**Kick-off: foldable camera quadcopter**

A consumer brand wants a small camera drone for beginners and holiday flyers, sold under its own name. We develop it and build 200,000 a year. Buyers carry it in a bag, unfold it and film themselves, indoors or outside in dry, light wind.

**Flight**
- 165 g ready to fly is the aim. It must stay under the 250 g registration limit with everything fitted.
- 12 minutes a charge, at 3.7 V nominal and 23 W.
- Control range 80 m.
- 300 flights without replacing a motor.

**Camera and sensing**
- 720-line video. The view tilts by remote from level to straight down, and the camera clears a flat floor at every angle.
- Holds position indoors and detects obstacles on four sides. The user can change the obstacle unit without tools.

**Carrying**
- Folded, it fits a pouch of 165 × 110 × 90 mm with its blades on. Rotor protection may come off first.

**Handling and knocks**
- A 3 g landing on one foot: 5 N upward.
- A foot that catches: 5 N along the ground, toward the body.
- A wall bump of 3 N must not reach the blades.
- A hand pushing an open arm past its end: 0.6 N·m at the pivot.
- Arms stay open by themselves, and give way in a crash before they break.

**Power**
- The user swaps the battery without tools and charges it with the brand's USB micro-B cable at 5 V.
- The housing round the cell meets UL 94 V-0.
- One button on the aircraft cuts the motors whatever the software does.

Our factory has moulding, machining, sheet-metal, printing and assembly lines. Outside suppliers cover castings, extrusions, springs, fasteners, foam, circuit boards, motors and cells.

# The design

## Weight, power and rotor size

My mass budget is body 55 g, battery pack 54 g, camera 7 g, four arms 44 g, four rotors 20 g and guards 8 g. That is 188 g, so I size for 188 g and not for the 165 g aim.

The rotors have a tip radius of 51.3 mm. Four discs give 0.033 m², and the ideal hover power is 1.84^1.5 / √(2 × 1.2 × 0.033) = 8.9 W. Small blades need nearly twice that, about 16 W at the shafts. Copper loss adds 4 × 0.31 Ω × (1.9 A)² = 4.5 W. Iron loss, cameras and radio bring the total to about 26 W, or 7 A. With a tip radius of 40 mm the ideal power alone would rise to 11.4 W.

## Choices that set the layout

| Question | Option | Result |
|---|---|---|
| Folded arms | Side by side at one height | 85 mm over the front motors' seats plus two 22 mm seats = 129 mm; the pouch allows 110 |
| | Stacked, all hinges upright | Rear blade roots stand 11 mm above the nose's underside, so the body grows 11 mm deeper |
| | **Stacked, rear hinges leaning 6.5° forward** | Rear motors sink 13.5 mm as they fold and pass beneath |
| Drive | Brushed motors with gears | 300 flights are 60 h, too long for brushes of this size |
| | **Brushless, direct** | Only bearings wear |
| Obstacle sensing | Windows in the body's sides | Four sensors and leads, none of them changeable by the user |
| | **One plug-in head on the roof** | One three-wire lead; its emitters look out above the blades |

The front hinges sit 12.5 mm above the rear ones. The guards come off, the rear arms fold forward, then the front arms fold back.

## Motors

The motors are bought 1503 outrunners of 4,500 rpm/V, which give 2.1 mN·m per ampere. Hover needs about 4 mN·m at 9,400 rpm, an estimate to be tested. At 12,000 rpm lift is (12,000 / 9,400)² = 1.6 times the weight, and takes 12,000 / 4,500 + 3.4 A × 0.31 Ω = 3.7 V, with about 0.3 A of that current for iron loss. Near empty, at 3.3 V, about 10,900 rpm remain and the ratio falls to 1.3.

## Hinges that hold, give way and pass wires

Each arm is a channel, open below and closed by a cover that carries the leg. The arm has the upper trunnion and the cover the lower one. The upper trunnion is hollow, with a 3.7 mm bore, so the three motor leads enter the body on the hinge axis.

A 5 N landing acts 84 mm from a front hinge. At the neck, 9 mm wide, the channel alone sees 5 × 78 = 390 N·mm, or about 20 MPa; ABS yields near 40. The trunnions are about 10 mm apart and take 41 N each. Their taper turns part of that into a force that parts the shells. At each rear hinge a 14 mm tie screw therefore runs from the belly cover through the lower shell into the top shell.

A sprung plunger in each hub runs on a track with a 50° ramp at either end. The spring gives 10 N seated and 19 N on the track. That makes 0.07 to 0.08 N·m before friction and about 0.15 N·m with it, or 2 N at the motor. A harder knock folds the arm. So does a 3 N bump straight behind one rear motor, at 3 N × 60 mm = 0.18 N·m, or straight ahead of one front motor, at 3 N × 66 mm = 0.20 N·m. The detent must hold more than that and still let go before the arm breaks; its spring and the wear on its track have to be worked out. In the other direction a fixed stop takes the load. It lies within 9.2 mm of the hinge, so 0.6 N·m puts at least 65 N on it.

## Camera close to the floor

The pod hangs under the nose on two 7 mm journals. A 2 g servo inside it is rated at 10 mN·m; the pod's 7 g at a 5 mm offset need 0.3. The front legs are 4 mm longer than the rear ones, and the aircraft stands 3° nose down. The pod's lowest corner then clears the floor by 1.7 mm at the worst tilt. Two small feet under the chin, 0.8 mm off the floor, take a hard landing first. A second camera looks down through the belly to hold position.

## Guards

Each guard is a loop that slides onto the motor seat along the arm, so a bump drives it home. Two barbed prongs hold it. It clears the blade tips by over 3 mm at rest. I estimate that 1 mm remains under 3 N. That holds only along the arm: toward nose or tail the loop reaches about 43 mm from the motor's axis, and the blades 51 mm. Each loop must widen into a bow, round about the motor's axis, that passes outside the blades there too; a wall then pushes in line with the motor, as the detent's 0.20 N·m assumes. The bow's stiffness, grip and added mass, and the side emitters' view past it, have to be worked out.

## Pack and shut-off

One 2,000 mAh, 10C cell lies in a case that slides in from the tail and latches underneath. Four motors at 3.8 A and 1.3 A for the rest make 16.5 A; the cell gives 20 A. The cell has 1.2 mm to swell. The charger sits in the pack, behind a wall. The power button drives a hardware switch that cuts the motor supply without the software.

## Pieces and how they are made

At 200,000 a year every plastic piece earns a mould. Shell walls are 1.2 mm, and bosses and ribs follow the mould's opening. The front arm is symmetrical, so one mould serves both sides. The leaning rear hinges need a left and a right arm, with hubs tapered 7.5° to leave the mould.

| Pieces | Material | Process |
|---|---|---|
| Shells, belly cover, arms, arm covers, guards, camera pod, bracket, cheek caps, turret, button | ABS | Injection moulded; slides for the bracket's eyes and the turret's windows |
| Nose lens, tail lens, faceplate | PC | Injection moulded |
| Battery tray and lid | ABS V0 | Injection moulded, then welded together |
| Blades, two hands | PA6 | Injection moulded with a twisted parting |
| Detent plungers | Acetal | Injection moulded, parted in the flange |
| Detent springs | Spring steel | Coiled from 0.5 mm wire |
| Blade screws | C10C steel | Cold headed, thread rolled, blackened |
| Cell pad, barometer ring | Foam | Die cut |
| Six circuit boards | FR4, 0.8 mm | Etched, placed, reflowed |

Motors, servo, cameras, cell, contacts and the other screws are bought.

## Boards and wires

The main board lies above the battery, with the motor plugs on top and the battery contacts soldered beneath. The video board hangs in the chin, near both cameras. The radio's aerial runs into the nose, away from the motor drives. The camera's flex leaves the pod on the centre line and loops as the pod tilts. Vents are open, since the aircraft flies dry.

## Building and servicing it

Lamp boards, nose lens, video board and camera go into the lower shell first. The arms, complete with motors, stand in their lower sockets. The main board goes in and the motors are plugged in. The button and top shell follow, then the belly cover, whose rear screws tie the hinges. Turret, blades, guards and pack come last. The user can change guards, turret and pack by hand; blades need a small hex key and fresh thread lock.

## Against the brief

| Target | Verdict |
|---|---|
| 165 g aim, 250 g limit | Aim missed at about 188 g; limit met |
| 23 W | Missed: about 26 W, mainly through the extra mass |
| 12 min | To be tested: 7 A × 0.2 h = 1.4 of 2.0 Ah, before the pack falls to its landing voltage of 3.5 V |
| 80 m range; 300 flights | To be tested |
| 720-line video | Met by the 1280 × 720 module |
| Tilt 0 to 90°, clear of the floor | Met: 1.7 mm at the worst angle; if the hinges sag by their play, the chin feet touch first and leave about 1 mm |
| Position hold, flight in light wind, obstacle detection | To be tested |
| Obstacle unit changed without tools | Met by layout: snaps and a plug, no screws; the pull that frees the snaps has to be worked out and tested |
| Pouch 165 × 110 × 90 mm | Met: about 146 × 94 × 79 mm, guards off |
| 5 N on one foot | Arm about 20 MPa; hinge housings to be tested |
| 5 N foot snag | Leg about 4 MPa, cover's skin about 17, arm under 10; hinge to be tested |
| 3 N bump | Missed nose or tail first, where the blades touch before the guards; along the arm to be tested |
| 0.6 N·m on an arm; stays open, gives way in a crash | Staying open missed: a 3 N bump from ahead folds a front arm, and one from behind a rear arm; the rest to be tested |
| Battery swap, micro-B, V-0 | Swap and charging met by layout; the latch's release is to be tested, and V-0 needs a grade listed at 1.0 mm |
| Motor cut-off | Met by the hardware switch |

Weak spots: 3 g at 188 g is 5.5 N, a tenth above the stated load, so the hinges must be tested at 3 g of the final weight. Lift is thin on a nearly flat cell, so the aircraft lands itself once the pack falls to 3.5 V in hover. Full throttle then draws about 6 A more; with some 30 mΩ in cell, fuse and contacts, an estimate, 3.5 V − 6 A × 0.03 Ω = 3.3 V remain, and lift of 1.3 times the weight. A test must show that the charge left lasts the descent. Charging at 0.5 A takes over 4 h. Folding has a fixed order. I accept the last two to keep the aircraft small.

A question for the buyer: may it weigh 188 g plus the wider guards, and draw 26 W or slightly more?

The model that follows still has the narrow guards and the weak detent. Both hold up its release.

design.py (build123d, millimetres) builds the pieces and their assembly, and ends with product, the parts list, where each made piece names the folder of its shop programs. Its other words: bodies: what moves as one, the first standing still; joins: how the copies of a body hold; joints: a tree, each at 0 in the pose drawn; after: joints that move first; holds_by: the pair that keeps a setting, or hand, or load; lifted: off the floor for this move; stops: copies that meet at the end of a range; followers: pushed along until they touch; springs: their two ends; cables: drawn only; order: each copy with the way it comes from, and how far; show: about six seconds of the product at work; comes_out: pulls right out; bends: pressed aside as the other moves; limbs: a latch, tab or flap that bends as part of its piece; yearly: how many are made in a year; spec: the ratings, loads, sizes and flows of such a product; drives: what moves each axis; tools: tool points with their payload; balances: it walks, flies, swims or balances. Part 1 of 3:

FILE: design.py
"""Folding camera quadcopter with brushless motors, obstacle turret and loop guards."""
import functools
import math

from build123d import *

# The pieces are drawn with the rotor shafts along z, the nose toward -y and the aircraft's left toward +x.

WALL, RIB = 1.2, 1.0
DRAFT, CORE_DRAFT = 1.0, 0.7
PLAY = 0.1
SCREW_L = 5
PILOT, CLEAR, BOSS, WELL = 1.35, 2.0, 3.8, 3.7  # for 1.7 mm thread-forming screws
SMALL_PILOT, SMALL_CLEAR, SMALL_BOSS, SMALL_WELL = 1.1, 1.7, 3.2, 3.1  # for 1.4 mm screws

# Arms, each from the top of its hub
FRONT_HINGE, FRONT_OPEN, FRONT_FOLD, FRONT_ARM = (25, -32.5, 31), -35.5, 121, 81
REAR_HINGE, REAR_OPEN, REAR_FOLD, REAR_ARM = (29, 36.5, 18.5), 36.5, 125, 75
REAR_LEAN = 6.5  # the rear motors sink as they fold, and pass under the front arms
HUB_R, HUB_H, HUB_CONE, HUB_WALL = 5.0, 7.5, 7.5, 1.5
TRUNNION_D, TRUNNION_H, LEAD_BORE, LEAD_IN = 6.0, 1.3, 3.7, 0.35
FOOT_TRUNNION_D, FOOT_TRUNNION_L = 5.0, 4.0  # long enough for an arm to stand in the lower shell before the top shell is on
NECK_HALF, BEAM_HALF, BEAM_TOP, BEAM_LOW = 4.5, 5.5, 4.0, -9.6
SEAT_R, SEAT_RIM, SEAT_FLOOR, SEAT_LOW = 11.0, 1.3, -0.5, -7.5
COVER_SCREWS, TIP_SCREW = (28, 17), 8.6  # from the hinge, from the motor, and beyond the motor
LEG_OUT, LEG_TOP_D, LEG_FOOT_D, REAR_SOLE = 3.0, 8.2, 5.8, -31.0
FRONT_SOLE = -35.0  # longer than the rear legs, so that the camera clears the ground at every tilt
BELL_TOP = 9.0

# Detent, along the arm from its hinge. A sprung plunger in the hub runs on a track of the lower shell, whose end ramps press the arm against a stop
DETENT_Z, DETENT_W, DETENT_H, DETENT_TIP, DETENT_NOSE_R = -4.9, 2.6, 2.6, 7.45, 1.5
DETENT_FLANGE, DETENT_FLANGE_W, DETENT_STEM_D, DETENT_END = (-3.1, -2.1), 3.8, 1.4, 6.0
TRACK_R, TRACK_TOP, RAMP, DETENT_TRAVEL = 6.55, -3.5, 50, (-0.4, 1.3)
SPRING_WIRE, SPRING_D, SPRING_COILS, SPRING_FREE, SPRING_FITTED = 0.5, 2.6, 7, 7.5, 6.5  # 10 N seated, 19 N on the track; an arm leaves its stop at about 0.15 N m

# Motor, from the face of its base
BELL_D, BELL_H, MOTOR_H = 18.0, 6.0, BELL_TOP - SEAT_FLOOR
BELL_WALL, BELL_BOSS_D, BELL_BOSS_H = 0.45, 3.0, 1.75  # a steel cup, with a tapped boss under each blade
YOKE_BORE, YOKE_H, MAGNET_T = 16.4, 3.9, 0.5  # its wall is thicker behind the magnets, and closes their flux
BASE_D, BASE_H, MOTOR_BOLT_R, SHAFT_D = 16.6, 2.2, 4.5, 1.5
STATOR_D, STATOR_H, STATOR_Z, SLOTS = 15.0, 3.0, 3.6, 9
BEARING_D, BEARING_H, TUBE_D, TUBE_H = 4.0, 2.0, 5.4, 7.0  # 681X bearings

# Blades, from the pivot on the bell's top; diagonal rotors have the same hand
PIVOT_R, ROOT_D, ROOT_H, SHOULDER_D, SHOULDER_H = 4.8, 5.6, 4.7, 2.6, 3.3
BLADE_HEAD_D, BLADE_HEAD_H, BLADE_THREAD = 3.6, 1.1, 1.7
BLADE_ROWS = [  # radius, leading edge, trailing edge, pitch angle, height, thickness
    (1.4, 1.6, -1.6, 20, 2.5, 1.5), (4.5, 2.7, -2.6, 22, 2.6, 1.4), (9, 4.9, -5.0, 22, 2.8, 1.25), (15, 6.2, -6.6, 22, 3.0, 1.15), (22, 6.4, -6.9, 20, 3.1, 1.05),
    (29, 6.1, -6.5, 18, 3.2, 1.0), (36, 5.4, -5.6, 16, 3.3, 0.95), (42, 4.4, -4.3, 15, 3.4, 0.9), (46.5, 3.1, -2.7, 14, 3.5, 0.85)]
BLADE_EDGE = 0.55
ROTOR_ANGLES = {"front left": -52, "front right": 56, "rear left": 11, "rear right": 132}

# Guards, from the motor's axis at the height of the hub's top; all four are alike
GUARD_RING_R, GUARD_T, GUARD_RING = 11.1, 1.5, (-6.2, -1.0)
GUARD_OUTSIDE = [(20, -4.6), (39, -2.9), (49.8, 0.6), (56.1, 6.9), (59.2, 14.0), (60.4, 21.0), (60.6, 29.0)]  # deeper toward the root, so that a 3 N bump leaves the rotor free
GUARD_INSIDE = [(20, -0.4), (38.5, 0.8), (47.3, 3.5), (52.7, 8.1), (55.2, 14.0), (56.4, 21.0), (57.0, 29.0)]
GUARD_TOP, GUARD_TOP_HALF, GUARD_SHOULDER, RAIL_T = 28.0, 5.8, (9.4, 24.8), 2.2
GUARD_LUG, GUARD_TAB = (-3.0, 2.0), (17.5, 3.2)
PRONG_TIP, PRONG_Y, PRONG_TOP, PRONG_BARB, CATCH_X = -3.8, (4.9, 7.0), -3.2, 0.5, (0.0, 1.2)  # two prongs that plug into the motor's seat

# Body
SIDE, TAIL, CHIN, STEP = 20.4, 50.2, -47.1, -8.0
BELLY, BELLY_SEAM, DECK_LOW, DECK, JAW_TOP = 4.8, 8.0, 21.0, 22.2, 31.2
TUNNEL_HALF = 18.85
WING, WING_FRONT, WING_REAR = 29.4, -55.0, -27.5
NOSE = [(25.2, -66.0), (16.0, -77.0), (8.0, -80.2), (0, -81.0)]
JAW_SIDE_IN, JAW_NOSE_IN = 1.6, 6.0
ROOF_ROWS = [  # y, crown, crease across, crease height, its step, height at the wing's edge
    (-84, 32.9, 9.0, 32.7, 0.05, 31.7), (-70, 34.3, 10.5, 34.1, 0.05, 32.9), (-57, 36.0, 13.0, 35.7, 0.45, 34.0), (-44, 37.3, 17.0, 36.9, 0.7, 34.5), (-28, 37.6, 17.2, 37.2, 0.7, 34.7),
    (-8, 37.6, 16.9, 37.2, 0.7, 34.7), (14, 37.6, 16.9, 37.2, 0.7, 34.7), (28, 37.5, 16.9, 37.1, 0.7, 34.6), (40, 37.3, 16.9, 36.9, 0.7, 34.4), (52, 36.8, 16.9, 36.4, 0.7, 33.9)]
PLATEAU, SHOULDER, SHOULDER_FALL = (16.3, 37.2), (20.3, 29.8), 2.3
SCOOP_FRONT, SCOOP_HALF, GRILLE_Y, GRILLE_HALF, GRILLE_LOW, GRILLE_PITCH, GRILLE_SLOTS = -70.0, 12.3, (-60.4, -57.6), 14.8, 33.7, 2.2, 12
RING_AT, RING_D, RING_TOP = (13.0, 33.8), 12.0, 38.3
LOUVRE_Y, LOUVRE_PITCH, LOUVRE_SLOTS = (26.5, 35.5), 2.4, 5
VENT_Y, VENT_L, VENT_H, VENT_RAKE = (18.8, 25.2), 6.0, 6.8, 25
BROW, BROW_EDGE, BROW_FALL = [(26.0, -48.5), (32.0, -42.0), (32.0, -33.5), (26.0, -26.5)], 32.2, 25
DIMPLE_Y, DIMPLE_TOP, DIMPLE_DEPTH = (-54.0, -45.0), 25.8, 0.35
BUTTON_Y, BUTTON_D, BUTTON_TRAVEL, BUTTON_PLAY = -1.0, 8.4, 0.25, 0.4
BUTTON_PINS, BUTTON_PIN_D = [(0, 4.3), (0, -4.3)], 1.2
HOUSING = [(19.0, 19.5), (28.0, 20.5), (35.0, 24.0), (35.0, 40.0), (32.8, 46.1), (19.0, 46.1)]
HOUSING_TOP, HOUSING_SLOPE, CHEEK_T, CHEEK_FRONT = 22.6, 3.0, 2.1, 22.0
MOTOR_NICHE, NICHE_R, NICHE_FLOOR = (30.8, 47.4), 12.4, 23.4
LAMP_AT, LAMP_SIZE, BAND_HALF, BAND_LOW, LAMP_LOW = (20.3, -71.9, 27.1), (8.0, 6.4), 27.1, 28.0, 23.0
SHELL_SCREWS, PILLAR_TOP = [(23.5, -47.5), (15.0, -16.5), (11.8, 43.2)], 29.0
BOARD_SCREWS, BOARD_Z, BOARD_T = [(14.0, -9.0), (14.0, 35.5)], 27.0, 0.8
BOARD_HALF, BOARD_Y, BOARD_NOTCH, BOARD_TONGUE, BOARD_BAY = 17.0, (-37.5, 39.0), 3.7, (12.5, -31.5), (4.5, 34.0)
VIDEO_SCREW, VIDEO_Z, VIDEO_HALF, VIDEO_Y = (14.6, -29.0), 14.2, 17.5, (-42.0, -24.5)
BELLY_SCREWS, BRACKET_SCREW = [(16.4, -44.3), (22.7, 42.9)], (8.5, -44.0)
TIE_SCREW_L, TIE_SEAT, TIE_FLOOR, TIE_RIB_LOW = 14, 16.2, 21.9, 19.9  # the belly cover's rear screws run on into the top shell, and tie each rear hinge's housing to its cheek
DOWN_CAMERA_Y, LINK_WAY_Y, POD_WAY = -30.0, -43.8, (13.0, -71.6, -52.5)
AIR_WAYS = [(-8.5, 19.0, 10.0), (11.0, 26.0, 15.0), (29.0, 22.0, 15.0)]  # y, width, length
CHIN_FOOT, CHIN_FOOT_D, CHIN_SOLE = (7.5, -43.8), (5.8, 4.2), -5.2  # two feet that take a hard landing before the camera can
NOSE_BOARD, TAIL_BOARD = (19.5, -59.5, 25.2, 31.2), (6.5, 43.0, 23.2, 30.2)  # half width, y, bottom, top
TAIL_LENS_HALF, TAIL_LENS_TOP = 6.0, 29.0
BLOCK_HALF, BLOCK_FRONT, BLOCK_Z, BLOCK_FOOT, BULKHEAD = 6.0, -24.0, (9.6, 15.6), (4.2, -17.8), (-22.8, -21.2)

# Where leads and plugs meet the boards
MOTOR_LEAD_D, MOTOR_LEAD_PITCH, MOTOR_LEAD_Z, SLEEVE_X, SLEEVE_T = 0.8, 0.85, -2.9, (4.5, 9.5), 1.3
MOTOR_PLUG_X, MOTOR_PLUG_Y, MOTOR_PLUG_PITCH = 6.7, {"front": -25.7, "rear": 25.2}, 1.5  # Molex Pico-Lock, 3.5 A a pin; the mouths face the middle
CONTACT_PITCH, SUPPLY_Y, TAB_X, TAB_Y = 4.4, -19.8, (-11.0, 7.0), -7.9
NOSE_PLUG_X, TURRET_PLUG_X, SERVO_PLUG_X, DOWN_FLEX_X = 7.5, -8.0, -12.8, -3.0
FLEX_T, FLEX_W, FLEX_END_W, DOWN_FLEX_W = 0.2, 6.0, 12.5, 4.5  # the ends are 24 and 8 ways at 0.5
RADIO_AERIAL, VIDEO_AERIAL, BAROMETER = (-13.5, 7.5), (-1.0, -27.5), (0, 15.0)
LEAD_PITCH, NOSE_LEAD_Z, TAIL_LEAD_Z, NOSE_LED_X = 1.5, 28.2, 24.6, 15.4

# Battery pack
PACK_HALF, PACK_Y, PACK_Z, PACK_SEAM, PACK_WALL, LID_WALL, PACK_CAP = 18.55, (-20.1, 60.0), (6.5, 20.8), 15.2, 1.1, 1.0, (50.4, 51.6)
PACK_LEAD_IN, MOUTH_LEAD_IN, GRIP_Y, PARTITION, TAB_Z = 1.0, 0.6, (57.0, 59.0), (-5.3, -4.1), 13.0
CELL, CELL_Y, FOAM_T = (34.0, 62.0, 10.0), 27.5, 1.0  # 1.2 is free above the cell for swelling
LATCH_HALF, LATCH_Y, LATCH_TOP, LATCH_T = 6.0, (35.5, 57.0), (5.3, 3.8), (1.6, 1.2)  # each at the root and at the tip; a thumb frees the barb with about 4.5 N
BARB_HALF, BARB_Y, BARB_LOW, KEEL_FRONT, KEEL_FLOOR = 4.5, (43.5, 47.3), 1.8, 28.0, 2.8
CHARGER_HALF, CHARGER_Y, CHARGER_Z, USB_X = 17.0, (-18.9, -5.4), 9.6, -10.8
CHARGER_CHIP, CHARGE_LAMP, THERMISTOR_AT, THERMISTOR_PITCH = (11.5, -14.0), (15.5, -11.0), (3.0, -6.7), 1.3

# Camera, from its tilt axis
TILT_AXIS = (0, -63.8, 10.5)
POD_HALF, POD_H, POD_FRONT, POD_TAIL, POD_WALL = 12.5, 8.3, -10.2, 13.4, 1.1
FACE_HALF, FACE_H, FACE_T, LENS_D = 11.7, 7.5, 1.1, 4.6
DRUM_D, DRUM_END, EYE_X, EYE_D, CHEEK_D, CHEEK_X = 14.0, 14.5, (14.8, 16.3), 15.4, 17.6, 21.8
JOURNAL_D, SPLINE_D, SPLINE_FLAT, CHEEK_KEY = 7.0, 3.8, 1.4, 5.7
SERVO_X, SERVO_Y, SERVO_HALF = (-5.2, 9.3), (-4.1, 11.9), 4.1
POD_SCREW, MODULE, MODULE_T = (8.2, -6.7), 8.4, 2.6

# Turret
TURRET_Y, TURRET_W, TURRET_L, TURRET_R, TURRET_WAIST, TURRET_Z = -31.0, 26.0, 28.4, 6.5, 1.0, (43.3, 50.3)
EAR_X, EAR_W, EAR_TOP, NECK_D, TURRET_SEAT = 16.2, 8.6, 49.6, 21.6, 37.9
EYE_Z, EMITTER_D, EMITTER_L, DOME_D, RECEIVER_W = 47.0, 3.0, 4.8, 4.8, 5.4
TURRET_SCREWS, TURRET_BOARD_Z, TURRET_PORT, HOOK_W = [(5.8, 5.8), (-5.8, -5.8)], 44.7, (12.0, 14.0), 5.5
KEY_X, KEY_HALF, KEY_LOW = (6.3, 7.3), 1.6, 35.2  # a key outside the port's outline, so that the turret goes in one way only


# On its four legs the aircraft stands 3 degrees nose down.
def polar(centre, radius, angle):
    return (centre[0] + radius * math.cos(math.radians(angle)), centre[1] + radius * math.sin(math.radians(angle)))


FRONT_FOOT, REAR_FOOT = polar(FRONT_HINGE, FRONT_ARM + LEG_OUT, FRONT_OPEN), polar(REAR_HINGE, REAR_ARM + LEG_OUT, REAR_OPEN)
PITCH = math.atan2(FRONT_HINGE[2] + FRONT_SOLE - REAR_HINGE[2] - REAR_SOLE, REAR_FOOT[1] - FRONT_FOOT[1])
STANCE = Location((0, 0, -(FRONT_FOOT[1] - LEG_FOOT_D / 2 + 0.6) * math.sin(PITCH) - (FRONT_HINGE[2] + FRONT_SOLE) * math.cos(PITCH)), (math.degrees(PITCH), 0, 0))
SUB = Mode.SUBTRACT


# ---------------------------------------------------------------- features

def tan(degrees):
    return math.tan(math.radians(degrees))


def pairs(*places):
    """Each place and its mirror image."""
    return [(side * p[0], *p[1:]) for p in places for side in (1, -1)]


def cone(at, d_root, d_tip, root, tip):
    plane = Plane((at[0], at[1], root), x_dir=(1, 0, 0), z_dir=(0, 0, tip - root))
    return Solid.make_cylinder(d_tip / 2, abs(tip - root), plane) if d_root == d_tip else Solid.make_cone(d_root / 2, d_tip / 2, abs(tip - root), plane)


def posts(places, d, root, tip, draft=CORE_DRAFT):
    """Bosses or cored holes along z: d across at the tip, wider toward the root."""
    return [cone(at, d + 2 * abs(tip - root) * tan(draft), d, root, tip) for at in places]


def grown(outline, by):
    """A polygon with every side moved outward."""
    area = sum(a[0] * b[1] - a[1] * b[0] for a, b in zip(outline, outline[1:] + outline[:1]))
    out = []
    for a, b, c in zip(outline[-1:] + outline[:-1], outline, outline[1:] + outline[:1]):
        n, m = (Vector(q[1] - p[1], p[0] - q[0]).normalized() * math.copysign(1, area) for p, q in ((a, b), (b, c)))
        shift = (n + m) * (by / (1 + n.dot(m)))
        out.append((b[0] + shift.X, b[1] + shift.Y))
    return out


def prism(outline, root, tip, draft=CORE_DRAFT, plane=Plane.XY):
    """A rib, pad or pocket: the outline is its tip, and it widens toward its root."""
    ends = ((grown(outline, abs(tip - root) * tan(draft)), root), (outline, tip))
    return Solid.make_loft([Wire.make_polygon([plane.from_local_coords((x, y, z)) for x, y in points]) for points, z in ends], ruled=True)


def rectangle(x0, x1, y0, y1):
    return [(x0, y0), (x1, y0), (x1, y1), (x0, y1)]


def rib(x0, x1, y0, y1, root, tip, draft=CORE_DRAFT):
    return prism(rectangle(x0, x1, y0, y1), root, tip, draft)


def across(profile, x0, x1):
    """A side view (y, z) drawn across the aircraft."""
    return prism(profile, x0, x1, 0, Plane.YZ)


def along(profile, y0, y1):
    """A front view (x, z) drawn along the aircraft."""
    return prism(profile, -y0, -y1, 0, Plane.XZ)


def both(*shapes):
    """Each shape on the left, and its mirror image on the right."""
    return [s for shape in shapes for s in (shape, shape.mirror(Plane.YZ))]


def facet(a, b, c, out):
    """The plane through three points, facing the way out."""
    normal = (Vector(b) - Vector(a)).cross(Vector(c) - Vector(a))
    return a, tuple(normal * math.copysign(1, normal.dot(Vector(out))))


def faceted(facets, wall=0.0, blank=None, twin=True):
    """What lies behind all facets (point, outward direction) and their mirror images, a wall's thickness in."""
    solid = blank or Solid.make_box(300, 300, 300, Plane((-150, -150, -150)))
    for point, normal in facets:
        for side in (1, -1) if twin and normal[0] else (1,):
            n = Vector(side * normal[0], *normal[1:]).normalized()
            solid = solid.split(Plane(Vector(side * point[0], *point[1:]) - n * wall, z_dir=n), Keep.BOTTOM).solid()
    return solid


# ---------------------------------------------------------------- arms

def hinge_axis(lean):
    """The hinge's frame in an arm whose hub rises by lean = (along, across)."""
    return Location(Plane((0, 0, 0), x_dir=(1, 0, lean[0]), z_dir=(-lean[0], -lean[1], 1)))


LEVEL = (0, 0)
LEANING = (tan(REAR_LEAN) * math.sin(math.radians(REAR_OPEN)), tan(REAR_LEAN) * math.cos(math.radians(REAR_OPEN)))


def hub_radius(z):
    return HUB_R - z * tan(HUB_CONE)


def hub_cone(radius, top, bottom, lean):
    """A cone about the hinge, of that radius at its top, steep enough to leave the mould though the hinge leans."""
    return hinge_axis(lean) * cone((0, 0), 2 * (radius + (top - bottom) * tan(HUB_CONE)), 2 * radius, bottom, top)


def arm_rows(length, lean):
    """x, half width, top, bottom, crown, slope across."""
    rise = 16 * lean[0]
    return [(0, NECK_HALF, -0.15, -HUB_H, 0.7, lean[1]), (10, NECK_HALF, 10 * lean[0] - 0.15, 10 * lean[0] - HUB_H, 0.7, lean[1]),
            (16, 5.1, rise - 0.15, rise - HUB_H, 0.9, lean[1]), (22, BEAM_HALF, rise + 1.1, rise / 2 + BEAM_LOW + 0.4, 1.9, 0), (26, BEAM_HALF, rise + 1.4, rise / 2 + BEAM_LOW, 1.9, 0),
            (length - 12.5, BEAM_HALF, BEAM_TOP, SEAT_LOW, 1.9, 0), (length - 9.2, BEAM_HALF, SEAT_RIM - 0.2, SEAT_LOW, 0.5, 0), (length - 6, BEAM_HALF, SEAT_RIM - 0.4, SEAT_LOW, 0.5, 0)]


def beam_section(x, half, top, bottom, crown, slope):
    """Drafted sides, a small chamfer and a crowned top; it runs on below the arm's bottom."""
    point = lambda y, z: Vector(x, y, z + slope * y)
    edge, low = half - (top - crown - bottom) * tan(DRAFT), bottom - 3
    right = [(half + 3 * tan(DRAFT), low), (edge, top - crown), (edge - 0.7, top - 0.55 * crown)]
    left = [(-y, z) for y, z in right]
    lines = [Edge.make_line(point(*a), point(*b)) for a, b in ((left[2], left[1]), (left[1], left[0]), (left[0], right[0]), (right[0], right[1]), (right[1], right[2]))]
    return Wire([*lines, Edge.make_three_point_arc(point(*right[2]), point(0, top), point(*left[2]))])


def arm_bottom(length, lean, x):
    rows = arm_rows(length, lean)
    return next(a[3] + (b[3] - a[3]) * (x - a[0]) / (b[0] - a[0]) for a, b in zip(rows, rows[1:]) if a[0] <= x <= b[0])


def under_arm(length, lean, lift):
    """All that lies below the arm's underside, raised by lift."""
    rows = [(-14, -14 * lean[0] - HUB_H, lean[1]), *[(r[0], r[3], r[5]) for r in arm_rows(length, lean)[2:6]], (length + 25, SEAT_LOW, 0)]
    return Solid.make_loft([Wire.make_polygon([(x, -25, z + lift - 25 * s), (x, 25, z + lift + 25 * s), (x, 25, -60), (x, -25, -60)]) for x, z, s in rows], ruled=True)


@functools.cache
def arm_form(length, lean, wall=0.0):
    """The arm's outside; with a wall, the room in it."""
    rows, floor = arm_rows(length, lean), SEAT_FLOOR - wall
    if wall:
        rows = [(x, half - wall, top - wall - 0.2, *rest) for x, half, top, *rest in rows[:5]]
        rows[0] = (1, *rows[0][1:])
        rows += [(length - 13.5, BEAM_HALF - wall, BEAM_TOP - wall - 0.2, SEAT_LOW, 1.5, 0), *[(length - x, BEAM_HALF - wall, floor - 0.2, SEAT_LOW, 0.4, 0) for x in (9.8, 6)]]
    beam = Solid.make_loft([beam_section(*row) for row in rows], ruled=True)
    hub = hub_cone(hub_radius(-wall) - wall * HUB_WALL / WALL, -wall, -HUB_H - 2, lean)
    seat = posts([(length, 0)], 2 * (SEAT_R - 0.1 - wall), SEAT_LOW - 2.5, floor if wall else SEAT_RIM)[0]
    return beam.fuse(hub, seat)


def cover_screws(length):
    return [(COVER_SCREWS[0], 0), (length - COVER_SCREWS[1], 0)]


COVER_BOSS = 2.5


def detent_way(lean, grow=0.0):
    """The notch in the back of the hub that guides the plunger."""
    half = DETENT_W / 2 * (1 - tan(HUB_CONE)) + PLAY + grow
    return hinge_axis(lean) * rib(-8, DETENT_FLANGE[0] + 0.5, -half, half, -HUB_H - 1, DETENT_Z + DETENT_H / 2 + PLAY + grow, HUB_CONE)


def prong_notches(length, grow=0.0):
    return [rib(length + 5, length + SEAT_R + 1, s * (PRONG_Y[0] - PLAY - grow), s * (PRONG_Y[1] + PLAY + grow), SEAT_LOW, PRONG_TOP + PLAY + grow, 2) for s in (1, -1)]


def foot_cone(lean):
    """The lower trunnion's taper: only a leaning one needs much."""
    return tan(HUB_CONE if any(lean) else DRAFT)


def foot_trunnion(lean, grow=0.0, beyond=0.0):
    top, tip = -HUB_H + 0.6, -HUB_H - FOOT_TRUNNION_L - beyond
    return cone((0, 0), *(FOOT_TRUNNION_D + grow + 2 * (z + HUB_H) * foot_cone(lean) for z in (top, tip)), top, tip)


def arm(length, lean):
    """An inverted channel from the hub to the motor's seat."""
    bolts = [polar((length, 0), MOTOR_BOLT_R, a) for a in range(45, 360, 90)]
    with BuildPart() as part:
        add(arm_form(length, lean))
        add(hub_cone(TRUNNION_D / 2 - TRUNNION_H * tan(HUB_CONE), TRUNNION_H, -0.5, lean))
        add(arm_form(length, lean, WALL), mode=SUB)
        add([under_arm(length, lean, WALL), detent_way(lean)], mode=SUB)
        add(hub_cone(LEAD_BORE / 2, TRUNNION_H + 0.1, -WALL - 0.5, lean), mode=SUB)
        # a rib that grips the leads' sleeve against the cover
        add(hinge_axis(lean) * rib(SLEEVE_X[0] + 0.2, SLEEVE_X[0] + 0.2 + RIB, -2, 2, -WALL + 0.3, MOTOR_LEAD_Z + SLEEVE_T / 2, HUB_CONE))
        # motor seat, with its screw holes and the way for the leads
        add(posts([(length, 0)], BASE_D + 2.4, SEAT_RIM + 2, SEAT_FLOOR, 3), mode=SUB)
        with BuildSketch(Plane.XY.offset(SEAT_FLOOR)):
            with Locations((length, 0)):
                Circle(2.2)
            with Locations(bolts):
                Circle(0.9)
            with Locations((length - 7.4, 0)):
                RectangleRounded(3.4, 3.6, 0.6)
        extrude(amount=-2.2, mode=SUB)
        # bosses for the cover
        for (x, y), top in zip(cover_screws(length), (16 * lean[0] + 0.7, BEAM_TOP - 1.0)):
            face = arm_bottom(length, lean, x) + COVER_BOSS
            add(posts([(x, y)], SMALL_BOSS, top, face))
            add(posts([(x, y)], SMALL_PILOT, face, top - 1.0, 0.5), mode=SUB)
        add(posts([(length + TIP_SCREW, 0)], SMALL_BOSS, SEAT_FLOOR - RIB, SEAT_LOW + WALL))
        add(posts([(length + TIP_SCREW, 0)], SMALL_PILOT, SEAT_LOW + WALL, SEAT_FLOOR - WALL, 0.5), mode=SUB)
        # for each of the guard's prongs a notch in the skirt, a rib above its tip and a catch for its barb
        add(prong_notches(length), mode=SUB)
        for s in (1, -1):
            add(rib(length + PRONG_TIP + 0.4, length + CATCH_X[1] - 0.1, s * (PRONG_Y[0] + 0.4), s * (PRONG_Y[1] - 0.4), SEAT_FLOOR - RIB, PRONG_TOP + PLAY))
            add(rib(length + CATCH_X[0], length + CATCH_X[1], s * (PRONG_Y[1] - PRONG_BARB), s * (SEAT_R - 0.8), SEAT_FLOOR - RIB, SEAT_LOW + WALL + PLAY))
    return part.part


def arm_cover(length, lean, sole):
    """Closes the channel, and carries the lower trunnion, the detent's spring and the leg, which has a screw on either side."""
    axis, leg, pad = hinge_axis(lean), (length + LEG_OUT, 0), -HUB_H + 2.2
    spring_end, stem = ((axis * Location((DETENT_FLANGE[1] + SPRING_FITTED, 0, DETENT_Z - z))).position for z in (SPRING_D / 2, 0))
    with BuildPart() as part:
        add(arm_form(length, lean))
        add(under_arm(length, lean, WALL), mode=Mode.INTERSECT)
        add(under_arm(length, lean, 0), mode=SUB)
        trunnion = foot_trunnion(lean)
        add(axis * trunnion.chamfer(LEAD_IN, None, trunnion.edges().sort_by(Axis.Z)[:1]))
        add(axis * cone((0, 0), 2.2, 1.2, -HUB_H - FOOT_TRUNNION_L, -HUB_H - 0.6), mode=SUB)
        # a spigot that centres the cover in the hub, with a lane for the detent; the lane's shoulders stop the plunger
        with BuildPart():
            add([hub_cone(hub_radius(pad) - HUB_WALL - 0.15, pad, -HUB_H + 0.6, lean), axis * rib(0, spring_end.X + 0.3, -2.4, 2.4, -HUB_H + 0.6, pad, HUB_CONE)])
            for half, end in ((DETENT_FLANGE_W / 2 + 0.2, DETENT_FLANGE[1] + DETENT_TRAVEL[1] - 0.1), (SPRING_D / 2 + 0.05, 8)):
                add(axis * rib(-8, end, -half, half, pad + 0.5, -HUB_H + 0.5, HUB_CONE), mode=SUB)
        # a fork that seats the spring, guides the plunger's stem and carries the leads' sleeve
        with BuildPart():
            add(rib(spring_end.X + 0.05, spring_end.X + HUB_WALL, stem.Y - 2.1, stem.Y + 2.1, stem.Z - 2, stem.Z + 2))
            add(axis * rib(0, 9, -5, 5, MOTOR_LEAD_Z - SLEEVE_T / 2, 0, 0), mode=SUB)
            add(rib(0, 9, stem.Y - DETENT_STEM_D / 2 - PLAY, stem.Y + DETENT_STEM_D / 2 + PLAY, stem.Z + 3, stem.Z - DETENT_STEM_D / 2 - 0.12), mode=SUB)
        # leg
        add(cone(leg, LEG_TOP_D, LEG_FOOT_D, SEAT_LOW + 0.3, sole))
        fillet(part.edges().sort_by(Axis.Z)[0], 0.6)
        # a lip that centres the cover in the seat
        with BuildSketch(Plane.XY.offset(SEAT_LOW + WALL)):
            with Locations((length, 0)):
                Circle(SEAT_R - WALL - 0.15)
                Circle(SEAT_R - WALL - 0.15 - RIB, mode=SUB)
                Rectangle(2 * SEAT_R, 2 * BEAM_HALF, align=(Align.MAX, Align.CENTER), mode=SUB)
            # it leaves room for the guard's prongs, their catches and the tip's boss
            with Locations((length + CATCH_X[0] - 0.3, 0)):
                Rectangle(2 * SEAT_R, 2 * PRONG_Y[1] + 0.6, align=(Align.MIN, Align.CENTER), mode=SUB)
                Rectangle(CATCH_X[1] - CATCH_X[0] + 0.6, 2 * SEAT_R, align=(Align.MIN, Align.CENTER), mode=SUB)
        extrude(amount=1.0)
        add(posts([(length + TIP_SCREW, 0)], SMALL_CLEAR, SEAT_LOW, SEAT_LOW + 3, 0), mode=SUB)
        add(cone(leg, LEG_TOP_D - 2 * WALL + 0.3, LEG_FOOT_D - 2 * WALL + 0.1, SEAT_LOW + 2.5, sole + WALL), mode=SUB)
        for at in cover_screws(length):
            low = arm_bottom(length, lean, at[0])
            add(posts([at], SMALL_WELL + 2, low + 0.6, low + COVER_BOSS))
            add(posts([at], SMALL_WELL, low - 1, low + COVER_BOSS - 1.1), mode=SUB)
            add(posts([at], SMALL_CLEAR, low, low + 3, 0), mode=SUB)
    return part.part


def make_front_arm():
    return arm(FRONT_ARM, LEVEL)


@functools.cache
def make_rear_left_arm():
    return arm(REAR_ARM, LEANING)


def make_rear_right_arm():
    return make_rear_left_arm().mirror(Plane.XZ)


def make_front_arm_cover():
    return arm_cover(FRONT_ARM, LEVEL, FRONT_SOLE)


@functools.cache
def make_rear_left_cover():
    return arm_cover(REAR_ARM, LEANING, REAR_SOLE)


def make_rear_right_cover():
    return make_rear_left_cover().mirror(Plane.XZ)


def make_detent_plunger():
    """Lies along x. Its sides slope as the hub's notch does and its round nose leans as the track does; the flange keeps it in."""
    slope, low, high = tan(HUB_CONE), -DETENT_H / 2, DETENT_H / 2
    with BuildPart() as part:
        with BuildSketch(Plane.YZ.offset(DETENT_FLANGE[0])):
            Polygon(*[(s * (DETENT_W / 2 - z * slope), z) for s, z in ((-1, low), (1, low), (1, high), (-1, high))], align=None)
        extrude(amount=-DETENT_TIP, taper=0.5)
        with BuildSketch(Plane.XY.offset(2 * low)):
            with Locations((-2 * low * slope, 0)):
                SlotOverall(2 * DETENT_TIP, 2 * DETENT_NOSE_R)
        extrude(amount=2 * DETENT_H * math.hypot(1, slope), dir=Vector(-slope, 0, 1).normalized(), mode=Mode.INTERSECT)
        with BuildSketch(Plane.YZ.offset(DETENT_FLANGE[0])):
            Rectangle(DETENT_FLANGE_W, DETENT_H)
        extrude(amount=DETENT_FLANGE[1] - DETENT_FLANGE[0])
        with BuildSketch(Plane.YZ.offset(DETENT_END)):
            Circle(DETENT_STEM_D / 2)
        extrude(amount=DETENT_FLANGE[1] - DETENT_END, taper=-0.5)
    return part.part


def make_detent_spring():
    with BuildPart() as part:
        with BuildSketch():
            Circle(SPRING_D / 2)
            Circle(SPRING_D / 2 - SPRING_WIRE, mode=SUB)
        extrude(amount=SPRING_FITTED)
    return part.part


# ---------------------------------------------------------------- guards and blades

GUARD_R = GUARD_RING_R + GUARD_T


def guard_form(wall=0.0):
    """The loop seen from its end and from above: rails that close in, cut corners and a top bar."""
    side = facet((0, GUARD_R + 0.1, GUARD_RING[0]), (40, 11.2, GUARD_RING[0]), (58, *GUARD_SHOULDER), (0, 1, 0))
    corner = facet((58, *GUARD_SHOULDER), (0, GUARD_SHOULDER[0] + 2, GUARD_SHOULDER[1]), (58, GUARD_TOP_HALF, GUARD_TOP), (0, 1, 1))
    twins = [((p[0], s * p[1], p[2]), (n[0], s * n[1], n[2])) for p, n in (side, corner) for s in (1, -1)]
    return faceted([*twins, ((0, 0, GUARD_TOP), (0, 0, 1))], wall, twin=False)


def under_rail(curve, start, lift=0.0):
    """All that lies below and outside one edge of the rails, seen from the side."""
    points = [Vector(x - lift * (z > 5), -30, z + lift * (z < 10)) for x, z in curve]
    a, end = Vector(0, -30, start + lift), points[-1]
    corners = [end, Vector(end.X, -30, 50), Vector(90, -30, 50), Vector(90, -30, -40), Vector(-30, -30, -40), Vector(-30, -30, a.Z), a, points[0]]
    edge = Edge.make_spline(points, [(points[0] - a).normalized(), Vector(0.06, 0, 1).normalized()])
    return Solid.extrude(Face(Wire([edge, *(Edge.make_line(p, q) for p, q in zip(corners, corners[1:]))])), (0, 60, 0))


GUARD_FOOT, GUARD_PARTING = SEAT_LOW, GUARD_RING[0] + 0.5


def make_guard():
    """Plugs on along the arm, so that a bump drives it home. Its prongs lie between arm and cover and take the bump's moment; their barbs lead in at 25 degrees and let go at 35, with about 12 N."""
    (inner, outer), (low, high) = PRONG_Y, GUARD_RING
    neck, back = outer - PRONG_BARB - 0.05, CATCH_X[0] - PLAY
    crest = back - (PRONG_BARB + 0.05) / tan(35)
    prong = [(SEAT_R - 0.3, inner), (outer + 2.2, outer), (outer - 0.5, outer), (CATCH_X[1] + 0.3, neck), (back, neck), (crest, outer), (crest - 0.5, outer),
             (PRONG_TIP, outer + (PRONG_TIP - crest + 0.5) * tan(25)), (PRONG_TIP, inner)]
    with BuildPart() as part:
        add(guard_form())
        add([guard_form(RAIL_T), under_rail(GUARD_OUTSIDE, low + 0.05), rib(-200, 1, -30, 30, -50, 50, 0)], mode=SUB)
        add(under_rail(GUARD_INSIDE, high - 0.05), mode=Mode.INTERSECT)
        # the ring round the motor's seat, and a hollow tab to pull it off by
        add(posts([(0, 0)], 2 * GUARD_R, high, low, DRAFT)[0] & rib(0, 30, -30, 30, -20, 20, 0))
        add(rib(GUARD_R - 1, GUARD_TAB[0], -GUARD_TAB[1], GUARD_TAB[1], high - 0.05, low + 0.05, DRAFT))
        add(rib(GUARD_R + 0.1, GUARD_TAB[0] - RIB, RIB - GUARD_TAB[1], GUARD_TAB[1] - RIB, low - 1, high - RIB, DRAFT), mode=SUB)
        # lugs that slide along the seat's sides
        for s in (1, -1):
            add([rib(*GUARD_LUG, s * (GUARD_RING_R + 0.1), s * (GUARD_R + 0.15), GUARD_PARTING, end, 0.6) for end in (high + 0.2, GUARD_FOOT)])
        add(posts([(0, 0)], 2 * GUARD_RING_R, 1, low - 0.1, 0.6), mode=SUB)
        add([prism([(x, s * y) for x, y in prong], low, PRONG_TOP, 0.6) for s in (1, -1)])
    return part.part


def blade_section(x, lead, trail, pitch, height, thickness):
    """A cambered section with blunt edges; +y leads."""
    chord = lambda f, up: Vector(x, y := trail + f * (lead - trail), height + y * tan(pitch) + up)
    camber, land = 0.025 * (lead - trail), BLADE_EDGE / 2
    top = Edge.make_spline([chord(0, land), chord(0.3, 0.8 * camber + 0.42 * thickness), chord(0.65, camber + thickness / 2), chord(1, land)])
    low = Edge.make_spline([chord(1, -land), chord(0.65, camber - thickness / 2), chord(0.3, 0.8 * camber - 0.42 * thickness), chord(0, -land)])
    return Wire([top, Edge.make_line(chord(1, land), chord(1, -land)), low, Edge.make_line(chord(0, -land), chord(0, land))])


@functools.cache
def make_blade_ccw():
    with BuildPart() as part:
        add(cone((0, 0), ROOT_D, ROOT_D - 0.15, PLAY, ROOT_H))
        add(Solid.make_loft([blade_section(*row) for row in BLADE_ROWS]))
        add(posts([(0, 0)], BLADE_HEAD_D + 0.3, ROOT_H, SHOULDER_H - PLAY), mode=SUB)
        add(posts([(0, 0)], SHOULDER_D + 2 * PLAY, 0, ROOT_H, 0), mode=SUB)
    return part.part


def make_blade_cw():
    return make_blade_ccw().mirror(Plane.XZ)


BLADE_SOCKET, BLADE_SOCKET_H = 1.5, 0.8


def make_blade_screw():
    """M1.6 shoulder screw: the shoulder seats on the bell, and the blade swings on it."""
    top = SHOULDER_H + BLADE_HEAD_H
    with BuildPart() as part:
        with BuildSketch(Plane.XZ):
            Polygon((0, -BLADE_THREAD), (0.6, -BLADE_THREAD), (0.8, -BLADE_THREAD + 0.2), (0.8, 0), (SHOULDER_D / 2, 0), (SHOULDER_D / 2, SHOULDER_H), (BLADE_HEAD_D / 2, SHOULDER_H),
                    (BLADE_HEAD_D / 2, top - 0.25), (BLADE_HEAD_D / 2 - 0.25, top), (0, top), align=None)
        revolve(axis=Axis.Z)
        with BuildSketch(Plane.XY.offset(top)):
            RegularPolygon(BLADE_SOCKET / 2, 6, major_radius=False)
        extrude(amount=-BLADE_SOCKET_H, mode=SUB)
    return part.part


# ---------------------------------------------------------------- body

FRONT_AXIS = Location(FRONT_HINGE, (0, 0, FRONT_OPEN))
REAR_PLACE = Location(REAR_HINGE, (0, 0, REAR_OPEN))
REAR_AXIS = REAR_PLACE * hinge_axis(LEANING)


def nose_outline(z, side_in, nose_in, back):
    """The nose seen from above, drawn in at its sides and its tip."""
    wide, long = (WING - side_in) / WING, 1 + nose_in / (NOSE[-1][1] - WING_FRONT)
    half = [(x * wide, WING_FRONT + (y - WING_FRONT) * long, z) for x, y in [(WING, WING_FRONT), *NOSE]]
    curve = half + [(-x, y, z) for x, y, z in half[-2::-1]]
    corners = [curve[-1], (curve[-1][0], back, z), (curve[0][0], back, z), curve[0]]
    return Wire([Edge.make_spline([Vector(p) for p in curve]), *(Edge.make_line(a, b) for a, b in zip(corners, corners[1:]))])


def roof(drop):
    """All that lies under the top shell's roof: a crowned plateau between two creases, and wings that fall away."""
    sections = []
    for y, crown, crease, high, step, edge in ROOF_ROWS:
        crease -= drop / 3
        side = [(crease, y, high - drop), (crease + 0.9, y, high - step - drop), (WING + 2, y, edge - drop - 0.4), (WING + 2, y, 0)]
        corners = side + [(-x, y, z) for x, y, z in side[::-1]]
        sections.append(Wire([*(Edge.make_line(a, b) for a, b in zip(corners, corners[1:])), Edge.make_three_point_arc(corners[-1], (0, y, crown - drop), corners[0])]))
    return Solid.make_loft(sections)


def rear_cheek_plane(offset):
    """The height, at any y, of a face square to the rear hinges and that far above their hubs."""
    return lambda y: REAR_HINGE[2] + (y - REAR_HINGE[1]) * tan(REAR_LEAN) + offset


def housing_cap(wall):
    """The left rear hinge's housing, with the web that blends it into the side."""
    top = ((0, REAR_HINGE[1], HOUSING_TOP), (0, -tan(HOUSING_SLOPE), 1))
    height = lambda y: HOUSING_TOP + (y - REAR_HINGE[1]) * tan(HOUSING_SLOPE)
    sides, chamfers = [], []
    for a, b in zip(HOUSING, HOUSING[1:]):
        out = Vector(b[1] - a[1], a[0] - b[0]).normalized()
        sides.append(((*a, 18), (out.X, out.Y, tan(DRAFT))))
        chamfers.append(facet((*a, height(a[1]) - 1.3), (*b, height(b[1]) - 1.3), (a[0] - 1.2 * out.X, a[1] - 1.2 * out.Y, height(a[1])), (out.X, out.Y, 1)))
    blank = rib(15, 50, 0, 60, 5, 29, 0)
    web = facet((23.5, 0, HOUSING_TOP), (23.5, 1, HOUSING_TOP), (SIDE, 0, 27), (1, 0, 1))
    return faceted([top, *sides, *chamfers], wall, blank, False).fuse(faceted([web, sides[0], sides[-1]], wall, blank, False) & rib(15, 30, 0, 60, 20, 40, 0))


CHAMFER = facet((PLATEAU[0], 0, PLATEAU[1]), (SHOULDER[0], 0, SHOULDER[1]), (SHOULDER[0], 1, SHOULDER[1] - tan(SHOULDER_FALL)), (1, 0, 1))
TAIL_FACE = facet((0, TAIL, DECK), (1, TAIL, DECK), (0, TAIL - 3.4, PLATEAU[1]), (0, 1, 0))


@functools.cache
def top_form(wall=0.0):
    """The top shell's outside, running on below its seam; with a wall, the room in it."""
    hood = Solid.make_loft([nose_outline(z, wall + lean, wall + lean, 10) for z, lean in ((JAW_TOP - 2, -0.35), (JAW_TOP + 8, 1.4))], ruled=True)
    hood = faceted([facet((WING, WING_REAR, 34.5), (PLATEAU[0], -5, PLATEAU[1]), (SIDE, -8.5, SHOULDER[1]), (1, 1, 0))], wall, hood)
    waist = faceted([((SIDE + 0.1, 0, DECK), (1, 0, 0.025)), CHAMFER, TAIL_FACE, facet((15.4, 41, PLATEAU[1]), (14.2, 47, PLATEAU[1]), (SHOULDER[0], 44, 27.5), (1, 1, 1)),
                     ((0, -20, 0), (0, -1, 0)), ((0, 0, 3), (0, 0, -1))], wall)
    form = hood.fuse(waist) & roof(wall * 1.03)
    form = form.fuse(*both(housing_cap(wall * 0.9)))
    form = form.cut(*posts(pairs(MOTOR_NICHE), 2 * (NICHE_R + wall), 45, NICHE_FLOOR - wall * 1.2, DRAFT))
    # the scoop before the grille
    ramp = across([(SCOOP_FRONT - 6, GRILLE_LOW + 0.1 - wall), (GRILLE_Y[0] + wall / 2, GRILLE_LOW - wall), (GRILLE_Y[1] + wall / 2 + 0.8, 36.6 - wall), (GRILLE_Y[1], 42), (SCOOP_FRONT - 6, 42)], -20, 20)
    plan = [(-SCOOP_HALF, SCOOP_FRONT), (SCOOP_HALF, SCOOP_FRONT), (GRILLE_HALF, GRILLE_Y[0]), (12.6, -55.5), (-12.6, -55.5), (-GRILLE_HALF, GRILLE_Y[0])]
    return form.cut(ramp & prism(grown(plan, wall), 42, 32, 8))


def under_top_seam(lift=0.0):
    """All that lies below the top shell's rim, raised by lift."""
    seam = across([(-110, JAW_TOP + lift), (STEP + lift, JAW_TOP + lift), (STEP + 0.3 + lift, DECK + lift), (80, DECK + lift), (80, -20), (-110, -20)], -60, 60)
    cheek = rear_cheek_plane(PLAY + lift)
    housings = across([(10, cheek(10)), (52, cheek(52)), (52, 30), (10, 30)], SIDE + 0.4 + lift, 45) & prism(grown(HOUSING, 0.5), 30, 10, 0)
    relief = across([(-20, 25), (-19, JAW_TOP - 0.2), (-13, JAW_TOP + 0.6 + lift), (STEP - 1, JAW_TOP + 0.6 + lift), (STEP - 0.8, 25)], SIDE + 0.2, 40)
    return seam.cut(*both(housings)).fuse(*both(relief))


VENT_PLANE = Plane(((PLATEAU[0] + SHOULDER[0]) / 2, 0, (PLATEAU[1] + SHOULDER[1]) / 2), x_dir=(0, 1, -tan(SHOULDER_FALL)), z_dir=CHAMFER[1])
BUTTON_SEAT, BAROMETER_PAD, FOAM_SQUEEZE = 35.9, (8.0, 4.0, 3.0), 0.8  # the pad's outside, hole and thickness


def vent(y, less):
    """A raked frame on the shoulder, that much inside its outline."""
    length, height = VENT_L / 2 - less / math.cos(math.radians(VENT_RAKE)), VENT_H / 2 - less
    return [(y + u * length - v * height * tan(VENT_RAKE), v * height) for u, v in ((-1, -1), (1, -1), (1, 1), (-1, 1))]

def make_top_shell():
    with BuildPart() as part:
        add(top_form())
        # two dished rings, and the turret's seat
        add([cone(at, RING_D + 2.2, RING_D, 27.5, RING_TOP) for at in pairs(RING_AT)])
        add(posts([(0, TURRET_Y)], NECK_D + 1.2, 36.9, TURRET_SEAT, 20))
        # two framed vents on each shoulder
        for y in VENT_Y:
            add(both(prism(vent(y, 0), -0.2, 0.5, 42, VENT_PLANE)))
        # a brow over each front arm's root
        add(both(faceted([((BROW[1][0], 0, BROW_EDGE), (tan(BROW_FALL), 0, 1))], 0, prism(BROW, JAW_TOP - 1, 33.9, 8), False)))
        add([top_form(WALL), under_top_seam()], mode=SUB)
        add([cone(at, RING_D - 0.4, RING_D - 2.2, 27.5, RING_TOP - 0.8 - WALL) for at in pairs(RING_AT)], mode=SUB)
        add([cone(at, RING_D - 1.4, RING_D - 3.6, RING_TOP, RING_TOP - 0.8) for at in pairs(RING_AT)], mode=SUB)
        for y in VENT_Y:
            add(both(prism(vent(y, 1.1), 0.6, -0.05, 42, VENT_PLANE)), mode=SUB)
        # sockets for the arms' trunnions, each with a notch for the leads
        hanging = []
        for axis in (FRONT_AXIS, REAR_AXIS):
            ring = axis * cone((0, 0), TRUNNION_D + 3.8, TRUNNION_D + 2.4, 5.5, PLAY)
            bore = axis * cone((0, 0), TRUNNION_D + 2 * PLAY, TRUNNION_D + 2 * PLAY - 12 * tan(HUB_CONE), 0, 6)
            mouth = axis * cone((0, 0), TRUNNION_D + 2 * PLAY + 2 * LEAD_IN, TRUNNION_D - 1, PLAY, PLAY + LEAD_IN + 0.6)
            hanging += both(ring.cut(bore, mouth, axis * rib(-7, 0, -1.2, 1.2, 0, 6, HUB_CONE - 1)))
        # a boss in each rear hinge's housing, ribbed to the socket and to the rear wall
        tie = BELLY_SCREWS[1]
        toward = math.degrees(math.atan2(REAR_HINGE[1] - tie[1], REAR_HINGE[0] - tie[0]))
        to_socket = Location(tie, toward) * rib(0, math.dist(tie, REAR_HINGE[:2]) - TRUNNION_D / 2 - 0.5, -RIB / 2, RIB / 2, 24, TIE_RIB_LOW)
        hanging += posts(pairs(tie), BOSS, 24, TIE_SEAT) + both(to_socket, rib(tie[0] - 1.5, tie[0] + 1.5, tie[1], TAIL, 24, TIE_RIB_LOW))
        # screw bosses, the button's guide and the ribs that hold the lamp boards down
        hanging += posts(pairs(*SHELL_SCREWS), BOSS, 38, PILLAR_TOP) + posts([(0, BUTTON_Y)], BUTTON_D + 2.4, 38, BUTTON_SEAT)
        hanging += both(rib(16, 16 + RIB, NOSE_BOARD[1] - 1.5, NOSE_BOARD[1] + 3, 38, NOSE_BOARD[3] + PLAY))
        hanging += [rib(-RIB / 2, RIB / 2, TAIL_BOARD[1] - 1.5, TAIL + 1, 38, TAIL_BOARD[3] + PLAY)]
        # a tube that presses the barometer's foam and closes it above
        rim = BOARD_Z + BOARD_T + BAROMETER_PAD[2] - FOAM_SQUEEZE
        hanging += [posts([BAROMETER], BAROMETER_PAD[0] - 1, 38, rim)[0].cut(*posts([BAROMETER], BAROMETER_PAD[1] + 0.8, rim - 1, 38))]
        add(top_form(WALL / 2).intersect(Compound(hanging)).solids())
        for place, floor in zip(SHELL_SCREWS, (34.0, 35.0, 35.4)):
            add(posts(pairs(place), PILOT, PILLAR_TOP, floor, 0.5), mode=SUB)
        add(posts(pairs(tie), PILOT, TIE_SEAT, TIE_FLOOR, 0.5), mode=SUB)
        # openings: grille, louvres, button, turret port, tail lamp
        add([rib(x - 0.5, x + 0.5, GRILLE_Y[0] + 0.3, GRILLE_Y[1], 37.5, 32, 0.6) for x in ((k - (GRILLE_SLOTS - 1) / 2) * GRILLE_PITCH for k in range(GRILLE_SLOTS))], mode=SUB)
        with BuildSketch(Plane.XY.offset(39)):
            with Locations((0, sum(LOUVRE_Y) / 2)):
                with GridLocations(LOUVRE_PITCH, 0, LOUVRE_SLOTS, 1):
                    Rectangle(LOUVRE_PITCH - WALL, LOUVRE_Y[1] - LOUVRE_Y[0])
            with Locations((0, BUTTON_Y)):
                Circle(BUTTON_D / 2 + 0.2)
            with Locations((0, TURRET_Y)):
                RectangleRounded(*TURRET_PORT, 1)
                Rectangle(KEY_X[1] + 0.3, 2 * KEY_HALF + 0.6, align=(Align.MIN, Align.CENTER))
        extrude(amount=-4, mode=SUB)
        add(tail_notch(0), mode=SUB)
    return part.part


def tail_notch(gap):
    return rib(-TAIL_LENS_HALF + gap, TAIL_LENS_HALF - gap, TAIL - 3.6, TAIL + 3, DECK - 1, TAIL_LENS_TOP - gap, DRAFT)


@functools.cache
def jaw_form(wall=0.0, back=-27.5):
    """The underside of the nose, which falls back from the seam to the deck."""
    ends = ((DECK_LOW - 2, 1 + 2 / (JAW_TOP - DECK_LOW)), (JAW_TOP + 2, -2 / (JAW_TOP - DECK_LOW)))
    return Solid.make_loft([nose_outline(z, JAW_SIDE_IN * f + wall * 1.03, JAW_NOSE_IN * f + wall * 1.15, back) for z, f in ends], ruled=True)


BAND_END = -63.0


def band(grow):
    """The window of the nose lens: a strip under the seam that drops round each lamp."""
    half = [(BAND_HALF + grow + 0.3, JAW_TOP + 3), (BAND_HALF + grow - 0.8, LAMP_LOW + 1.6 - grow), (BAND_HALF + grow - 2.5, LAMP_LOW - grow), (15.5 - grow / 2, LAMP_LOW - grow), (9 - grow / 2, BAND_LOW - grow)]
    return prism(grown(half + [(-x, z) for x, z in half[::-1]], -0.15), -BAND_END + (PLAY if grow else 0), 85, 0.6, Plane.XZ)


def lower_outline(wall):
    """The lower shell's sides, which close in toward the belly."""
    return faceted([((SIDE, 0, DECK_LOW), (1, 0, -tan(DRAFT)))], wall, rib(-30, 30, CHIN, TAIL, BELLY_SEAM, 40, 0))


def over_lower_seam(drop=0.0):
    """All that lies above the lower shell's rim, lowered by drop."""
    return across([(-110, JAW_TOP - drop), (STEP - PLAY - drop, JAW_TOP - drop), (STEP + 0.2 - drop, DECK - drop), (80, DECK - drop), (80, 60), (-110, 60)], -60, 60)


FRONT_CHEEK = FRONT_HINGE[2] - HUB_H - PLAY


def front_slot():
    """The way that the left front arm swings through; its front end is the open stop."""
    stop = [(FRONT_AXIS * Location((x, -NECK_HALF - 0.02, 0))).position for x in (-2.5, 20)]
    return prism([(stop[0].X, stop[0].Y), (stop[1].X, stop[1].Y), (45, -22), (SIDE + 0.25, -22), (SIDE + 0.25, -26.5), (18, -26.5), (18, stop[0].Y)], JAW_TOP + 3, FRONT_CHEEK, 0.6)


def jaw_room(wall):
    """The room above the deck, inside the jaw and the side walls."""
    behind = faceted([((SIDE, 0, DECK_LOW), (1, 0, -tan(DRAFT)))], wall, rib(-30, 30, -45, STEP + 5, 0, 40, 0))
    return jaw_form(wall, -27.0).fuse(behind) & rib(-40, 40, -90, 10, DECK_LOW + wall, 50, 0)


def detent_room(swing):
    """What hub and plunger sweep, in the hinge's frame: the track's round, a ramp at each of its ends, and all above it."""
    low, high, way = -HUB_H - 0.5, TRACK_TOP + 0.5, math.copysign(1, swing)
    apex = DETENT_TIP - DETENT_NOSE_R + DETENT_NOSE_R / math.cos(math.radians(RAMP))
    room = [cone((0, 0), *(2 * (TRACK_R + (z - DETENT_Z) * tan(HUB_CONE)) for z in (low, high)), low, high), rib(-30, 30, -30, 30, TRACK_TOP, 20, 0)]
    for angle, side in ((180, way), (180 + swing, -way)):
        ends = []
        for z in (low, high):
            lean = (z - DETENT_Z) * tan(HUB_CONE)
            tip, back = apex + lean, -side * (DETENT_NOSE_R + 0.35 + lean)
            ends.append(Wire.make_polygon([(tip - 4 * tan(RAMP), 4 * side, z), (tip, 0, z), (tip, back, z), (tip - 4 * tan(RAMP), back, z)]))
        room.append(Solid.make_loft(ends, ruled=True).rotate(Axis.Z, angle))
    return room


def front_track():
    """The left front detent's track."""
    stop = [tuple((FRONT_AXIS * Location((x, -NECK_HALF - 0.1, 0))).position)[:2] for x in (2, 6.7)]
    plan = [(BOARD_HALF + 0.3, -25.9), (SIDE - 0.3, -25.9), (SIDE - 0.3, -31), *stop, (stop[1][0], -42), (24, -42), (19.3, -38.5), (BOARD_HALF + 0.3, -35)]
    track = prism(plan, DECK - 0.2, FRONT_HINGE[2] + TRACK_TOP)
    return track.cut(*[(FRONT_AXIS * room) & rib(0, 60, -70, 0, FRONT_CHEEK, 60, 0) for room in detent_room(FRONT_FOLD)])


STOP_FOOT = HOUSING[4][1] + 1.2  # the rear stop's wall thickens toward its foot


def rear_cheek():
    """The lower half of the left rear hinge's housing, with the detent's track, the wall that is the open stop, and a level seat for the top shell's boss."""
    top, low, cap = rear_cheek_plane(-HUB_H - 0.15), rear_cheek_plane(-HUB_H - 0.15 - CHEEK_T), rear_cheek_plane(0)
    plan = [(SIDE - 0.8, CHEEK_FRONT), (REAR_HINGE[0], CHEEK_FRONT), *HOUSING[2:4], (HOUSING[4][0] - 0.4, STOP_FOOT), (SIDE - 0.8, STOP_FOOT)]
    plate = prism(plan, 25, 5, 0) & across([(15, BELLY_SEAM + PLAY), (28, BELLY_SEAM + PLAY), (50, low(50)), (50, top(50)), (15, top(15))], 10, 40)
    plate = faceted([((35, 33, top(33) - 0.5), (1, tan(REAR_LEAN), -1))], 0, plate, False)
    stop = [(REAR_PLACE * Location((x, NECK_HALF + 0.13, 0))).position for x in (7.2, 9.2)]
    face, back = facet(tuple(stop[0]), tuple(stop[1]), (stop[0].X - 0.1, stop[0].Y + 0.1, stop[0].Z + 10), (1, -1, 0)), HOUSING[4][1]
    wall = across([(back - 1.2, 11), (STOP_FOOT, 11), (STOP_FOOT - 0.05, top(back) + 1), (back, cap(back)), (back - 1.05, cap(back - 1.05))], SIDE - 0.8, 34) & prism(plan, 10, 25, DRAFT)
    block = rib(REAR_HINGE[0] - 0.5, 32.7, 41, back - 0.6, 10.5, 18) & prism(plan, 10, 25, DRAFT)
    track = prism([(SIDE - 0.2, 31.6), (23.3, 31.6), (REAR_HINGE[0], 37), (REAR_HINGE[0], back - 0.6), (SIDE - 0.2, back - 0.6)], 9.6, 18)
    track = track.fuse(faceted([face], 0, block, False)).cut(*[REAR_AXIS * room for room in detent_room(-REAR_FOLD)])
    pad = along([(SIDE - 0.8, 8.3), (SIDE + 0.3, 8.3), (SIDE + 0.1, DECK), (SIDE - 0.8, DECK)], CHEEK_FRONT + 0.1, HOUSING[4][1] - 0.3) & across([(10, top(10) - 1), (50, top(50) - 1), (50, 30), (10, 30)], 10, 40)
    (x, y), half = BELLY_SCREWS[1], BOSS / 2
    seat = prism([(SIDE - 0.2, y - half), (x + half / 3, y - half), (x + half, y - half / 3), (x + half, back - 0.6), (SIDE - 0.2, back - 0.6)], TIE_SEAT - 1, TIE_SEAT)
    return plate.fuse(faceted([face], 0, wall, False), pad, track, seat)


FOOT_AXES = ((FRONT_AXIS, LEVEL), (REAR_AXIS, LEANING))


def foot_sockets(grow=0.0):
    return both(*[axis * foot_trunnion(lean, 2 * PLAY + grow, 0.5) for axis, lean in FOOT_AXES])


def dimple():
    """A shallow scoop in the jaw's left side, ahead of the arm."""
    (front, rear), low = DIMPLE_Y, DECK_LOW + 2
    outline = [(front, low + 0.6), (front + 2.5, DIMPLE_TOP), (rear - 1, DIMPLE_TOP - 0.8), (rear, DECK_LOW - 1), (front - 0.2, DECK_LOW - 1)]
    return across(outline, SIDE, 40).cut(jaw_form(DIMPLE_DEPTH))


def board_slots(board):
    """Two channels on the deck that an upright board slides into."""
    half, y, low, _ = board
    post = rib(half - 1.2, half + 1.2, y - 1.1, y + BOARD_T + 1.1, DECK - 0.2, low + 3)
    return both(post.cut(rib(half - 3, half + PLAY, y - 0.05, y + BOARD_T + 0.05, low + 4, low, 0.5)))
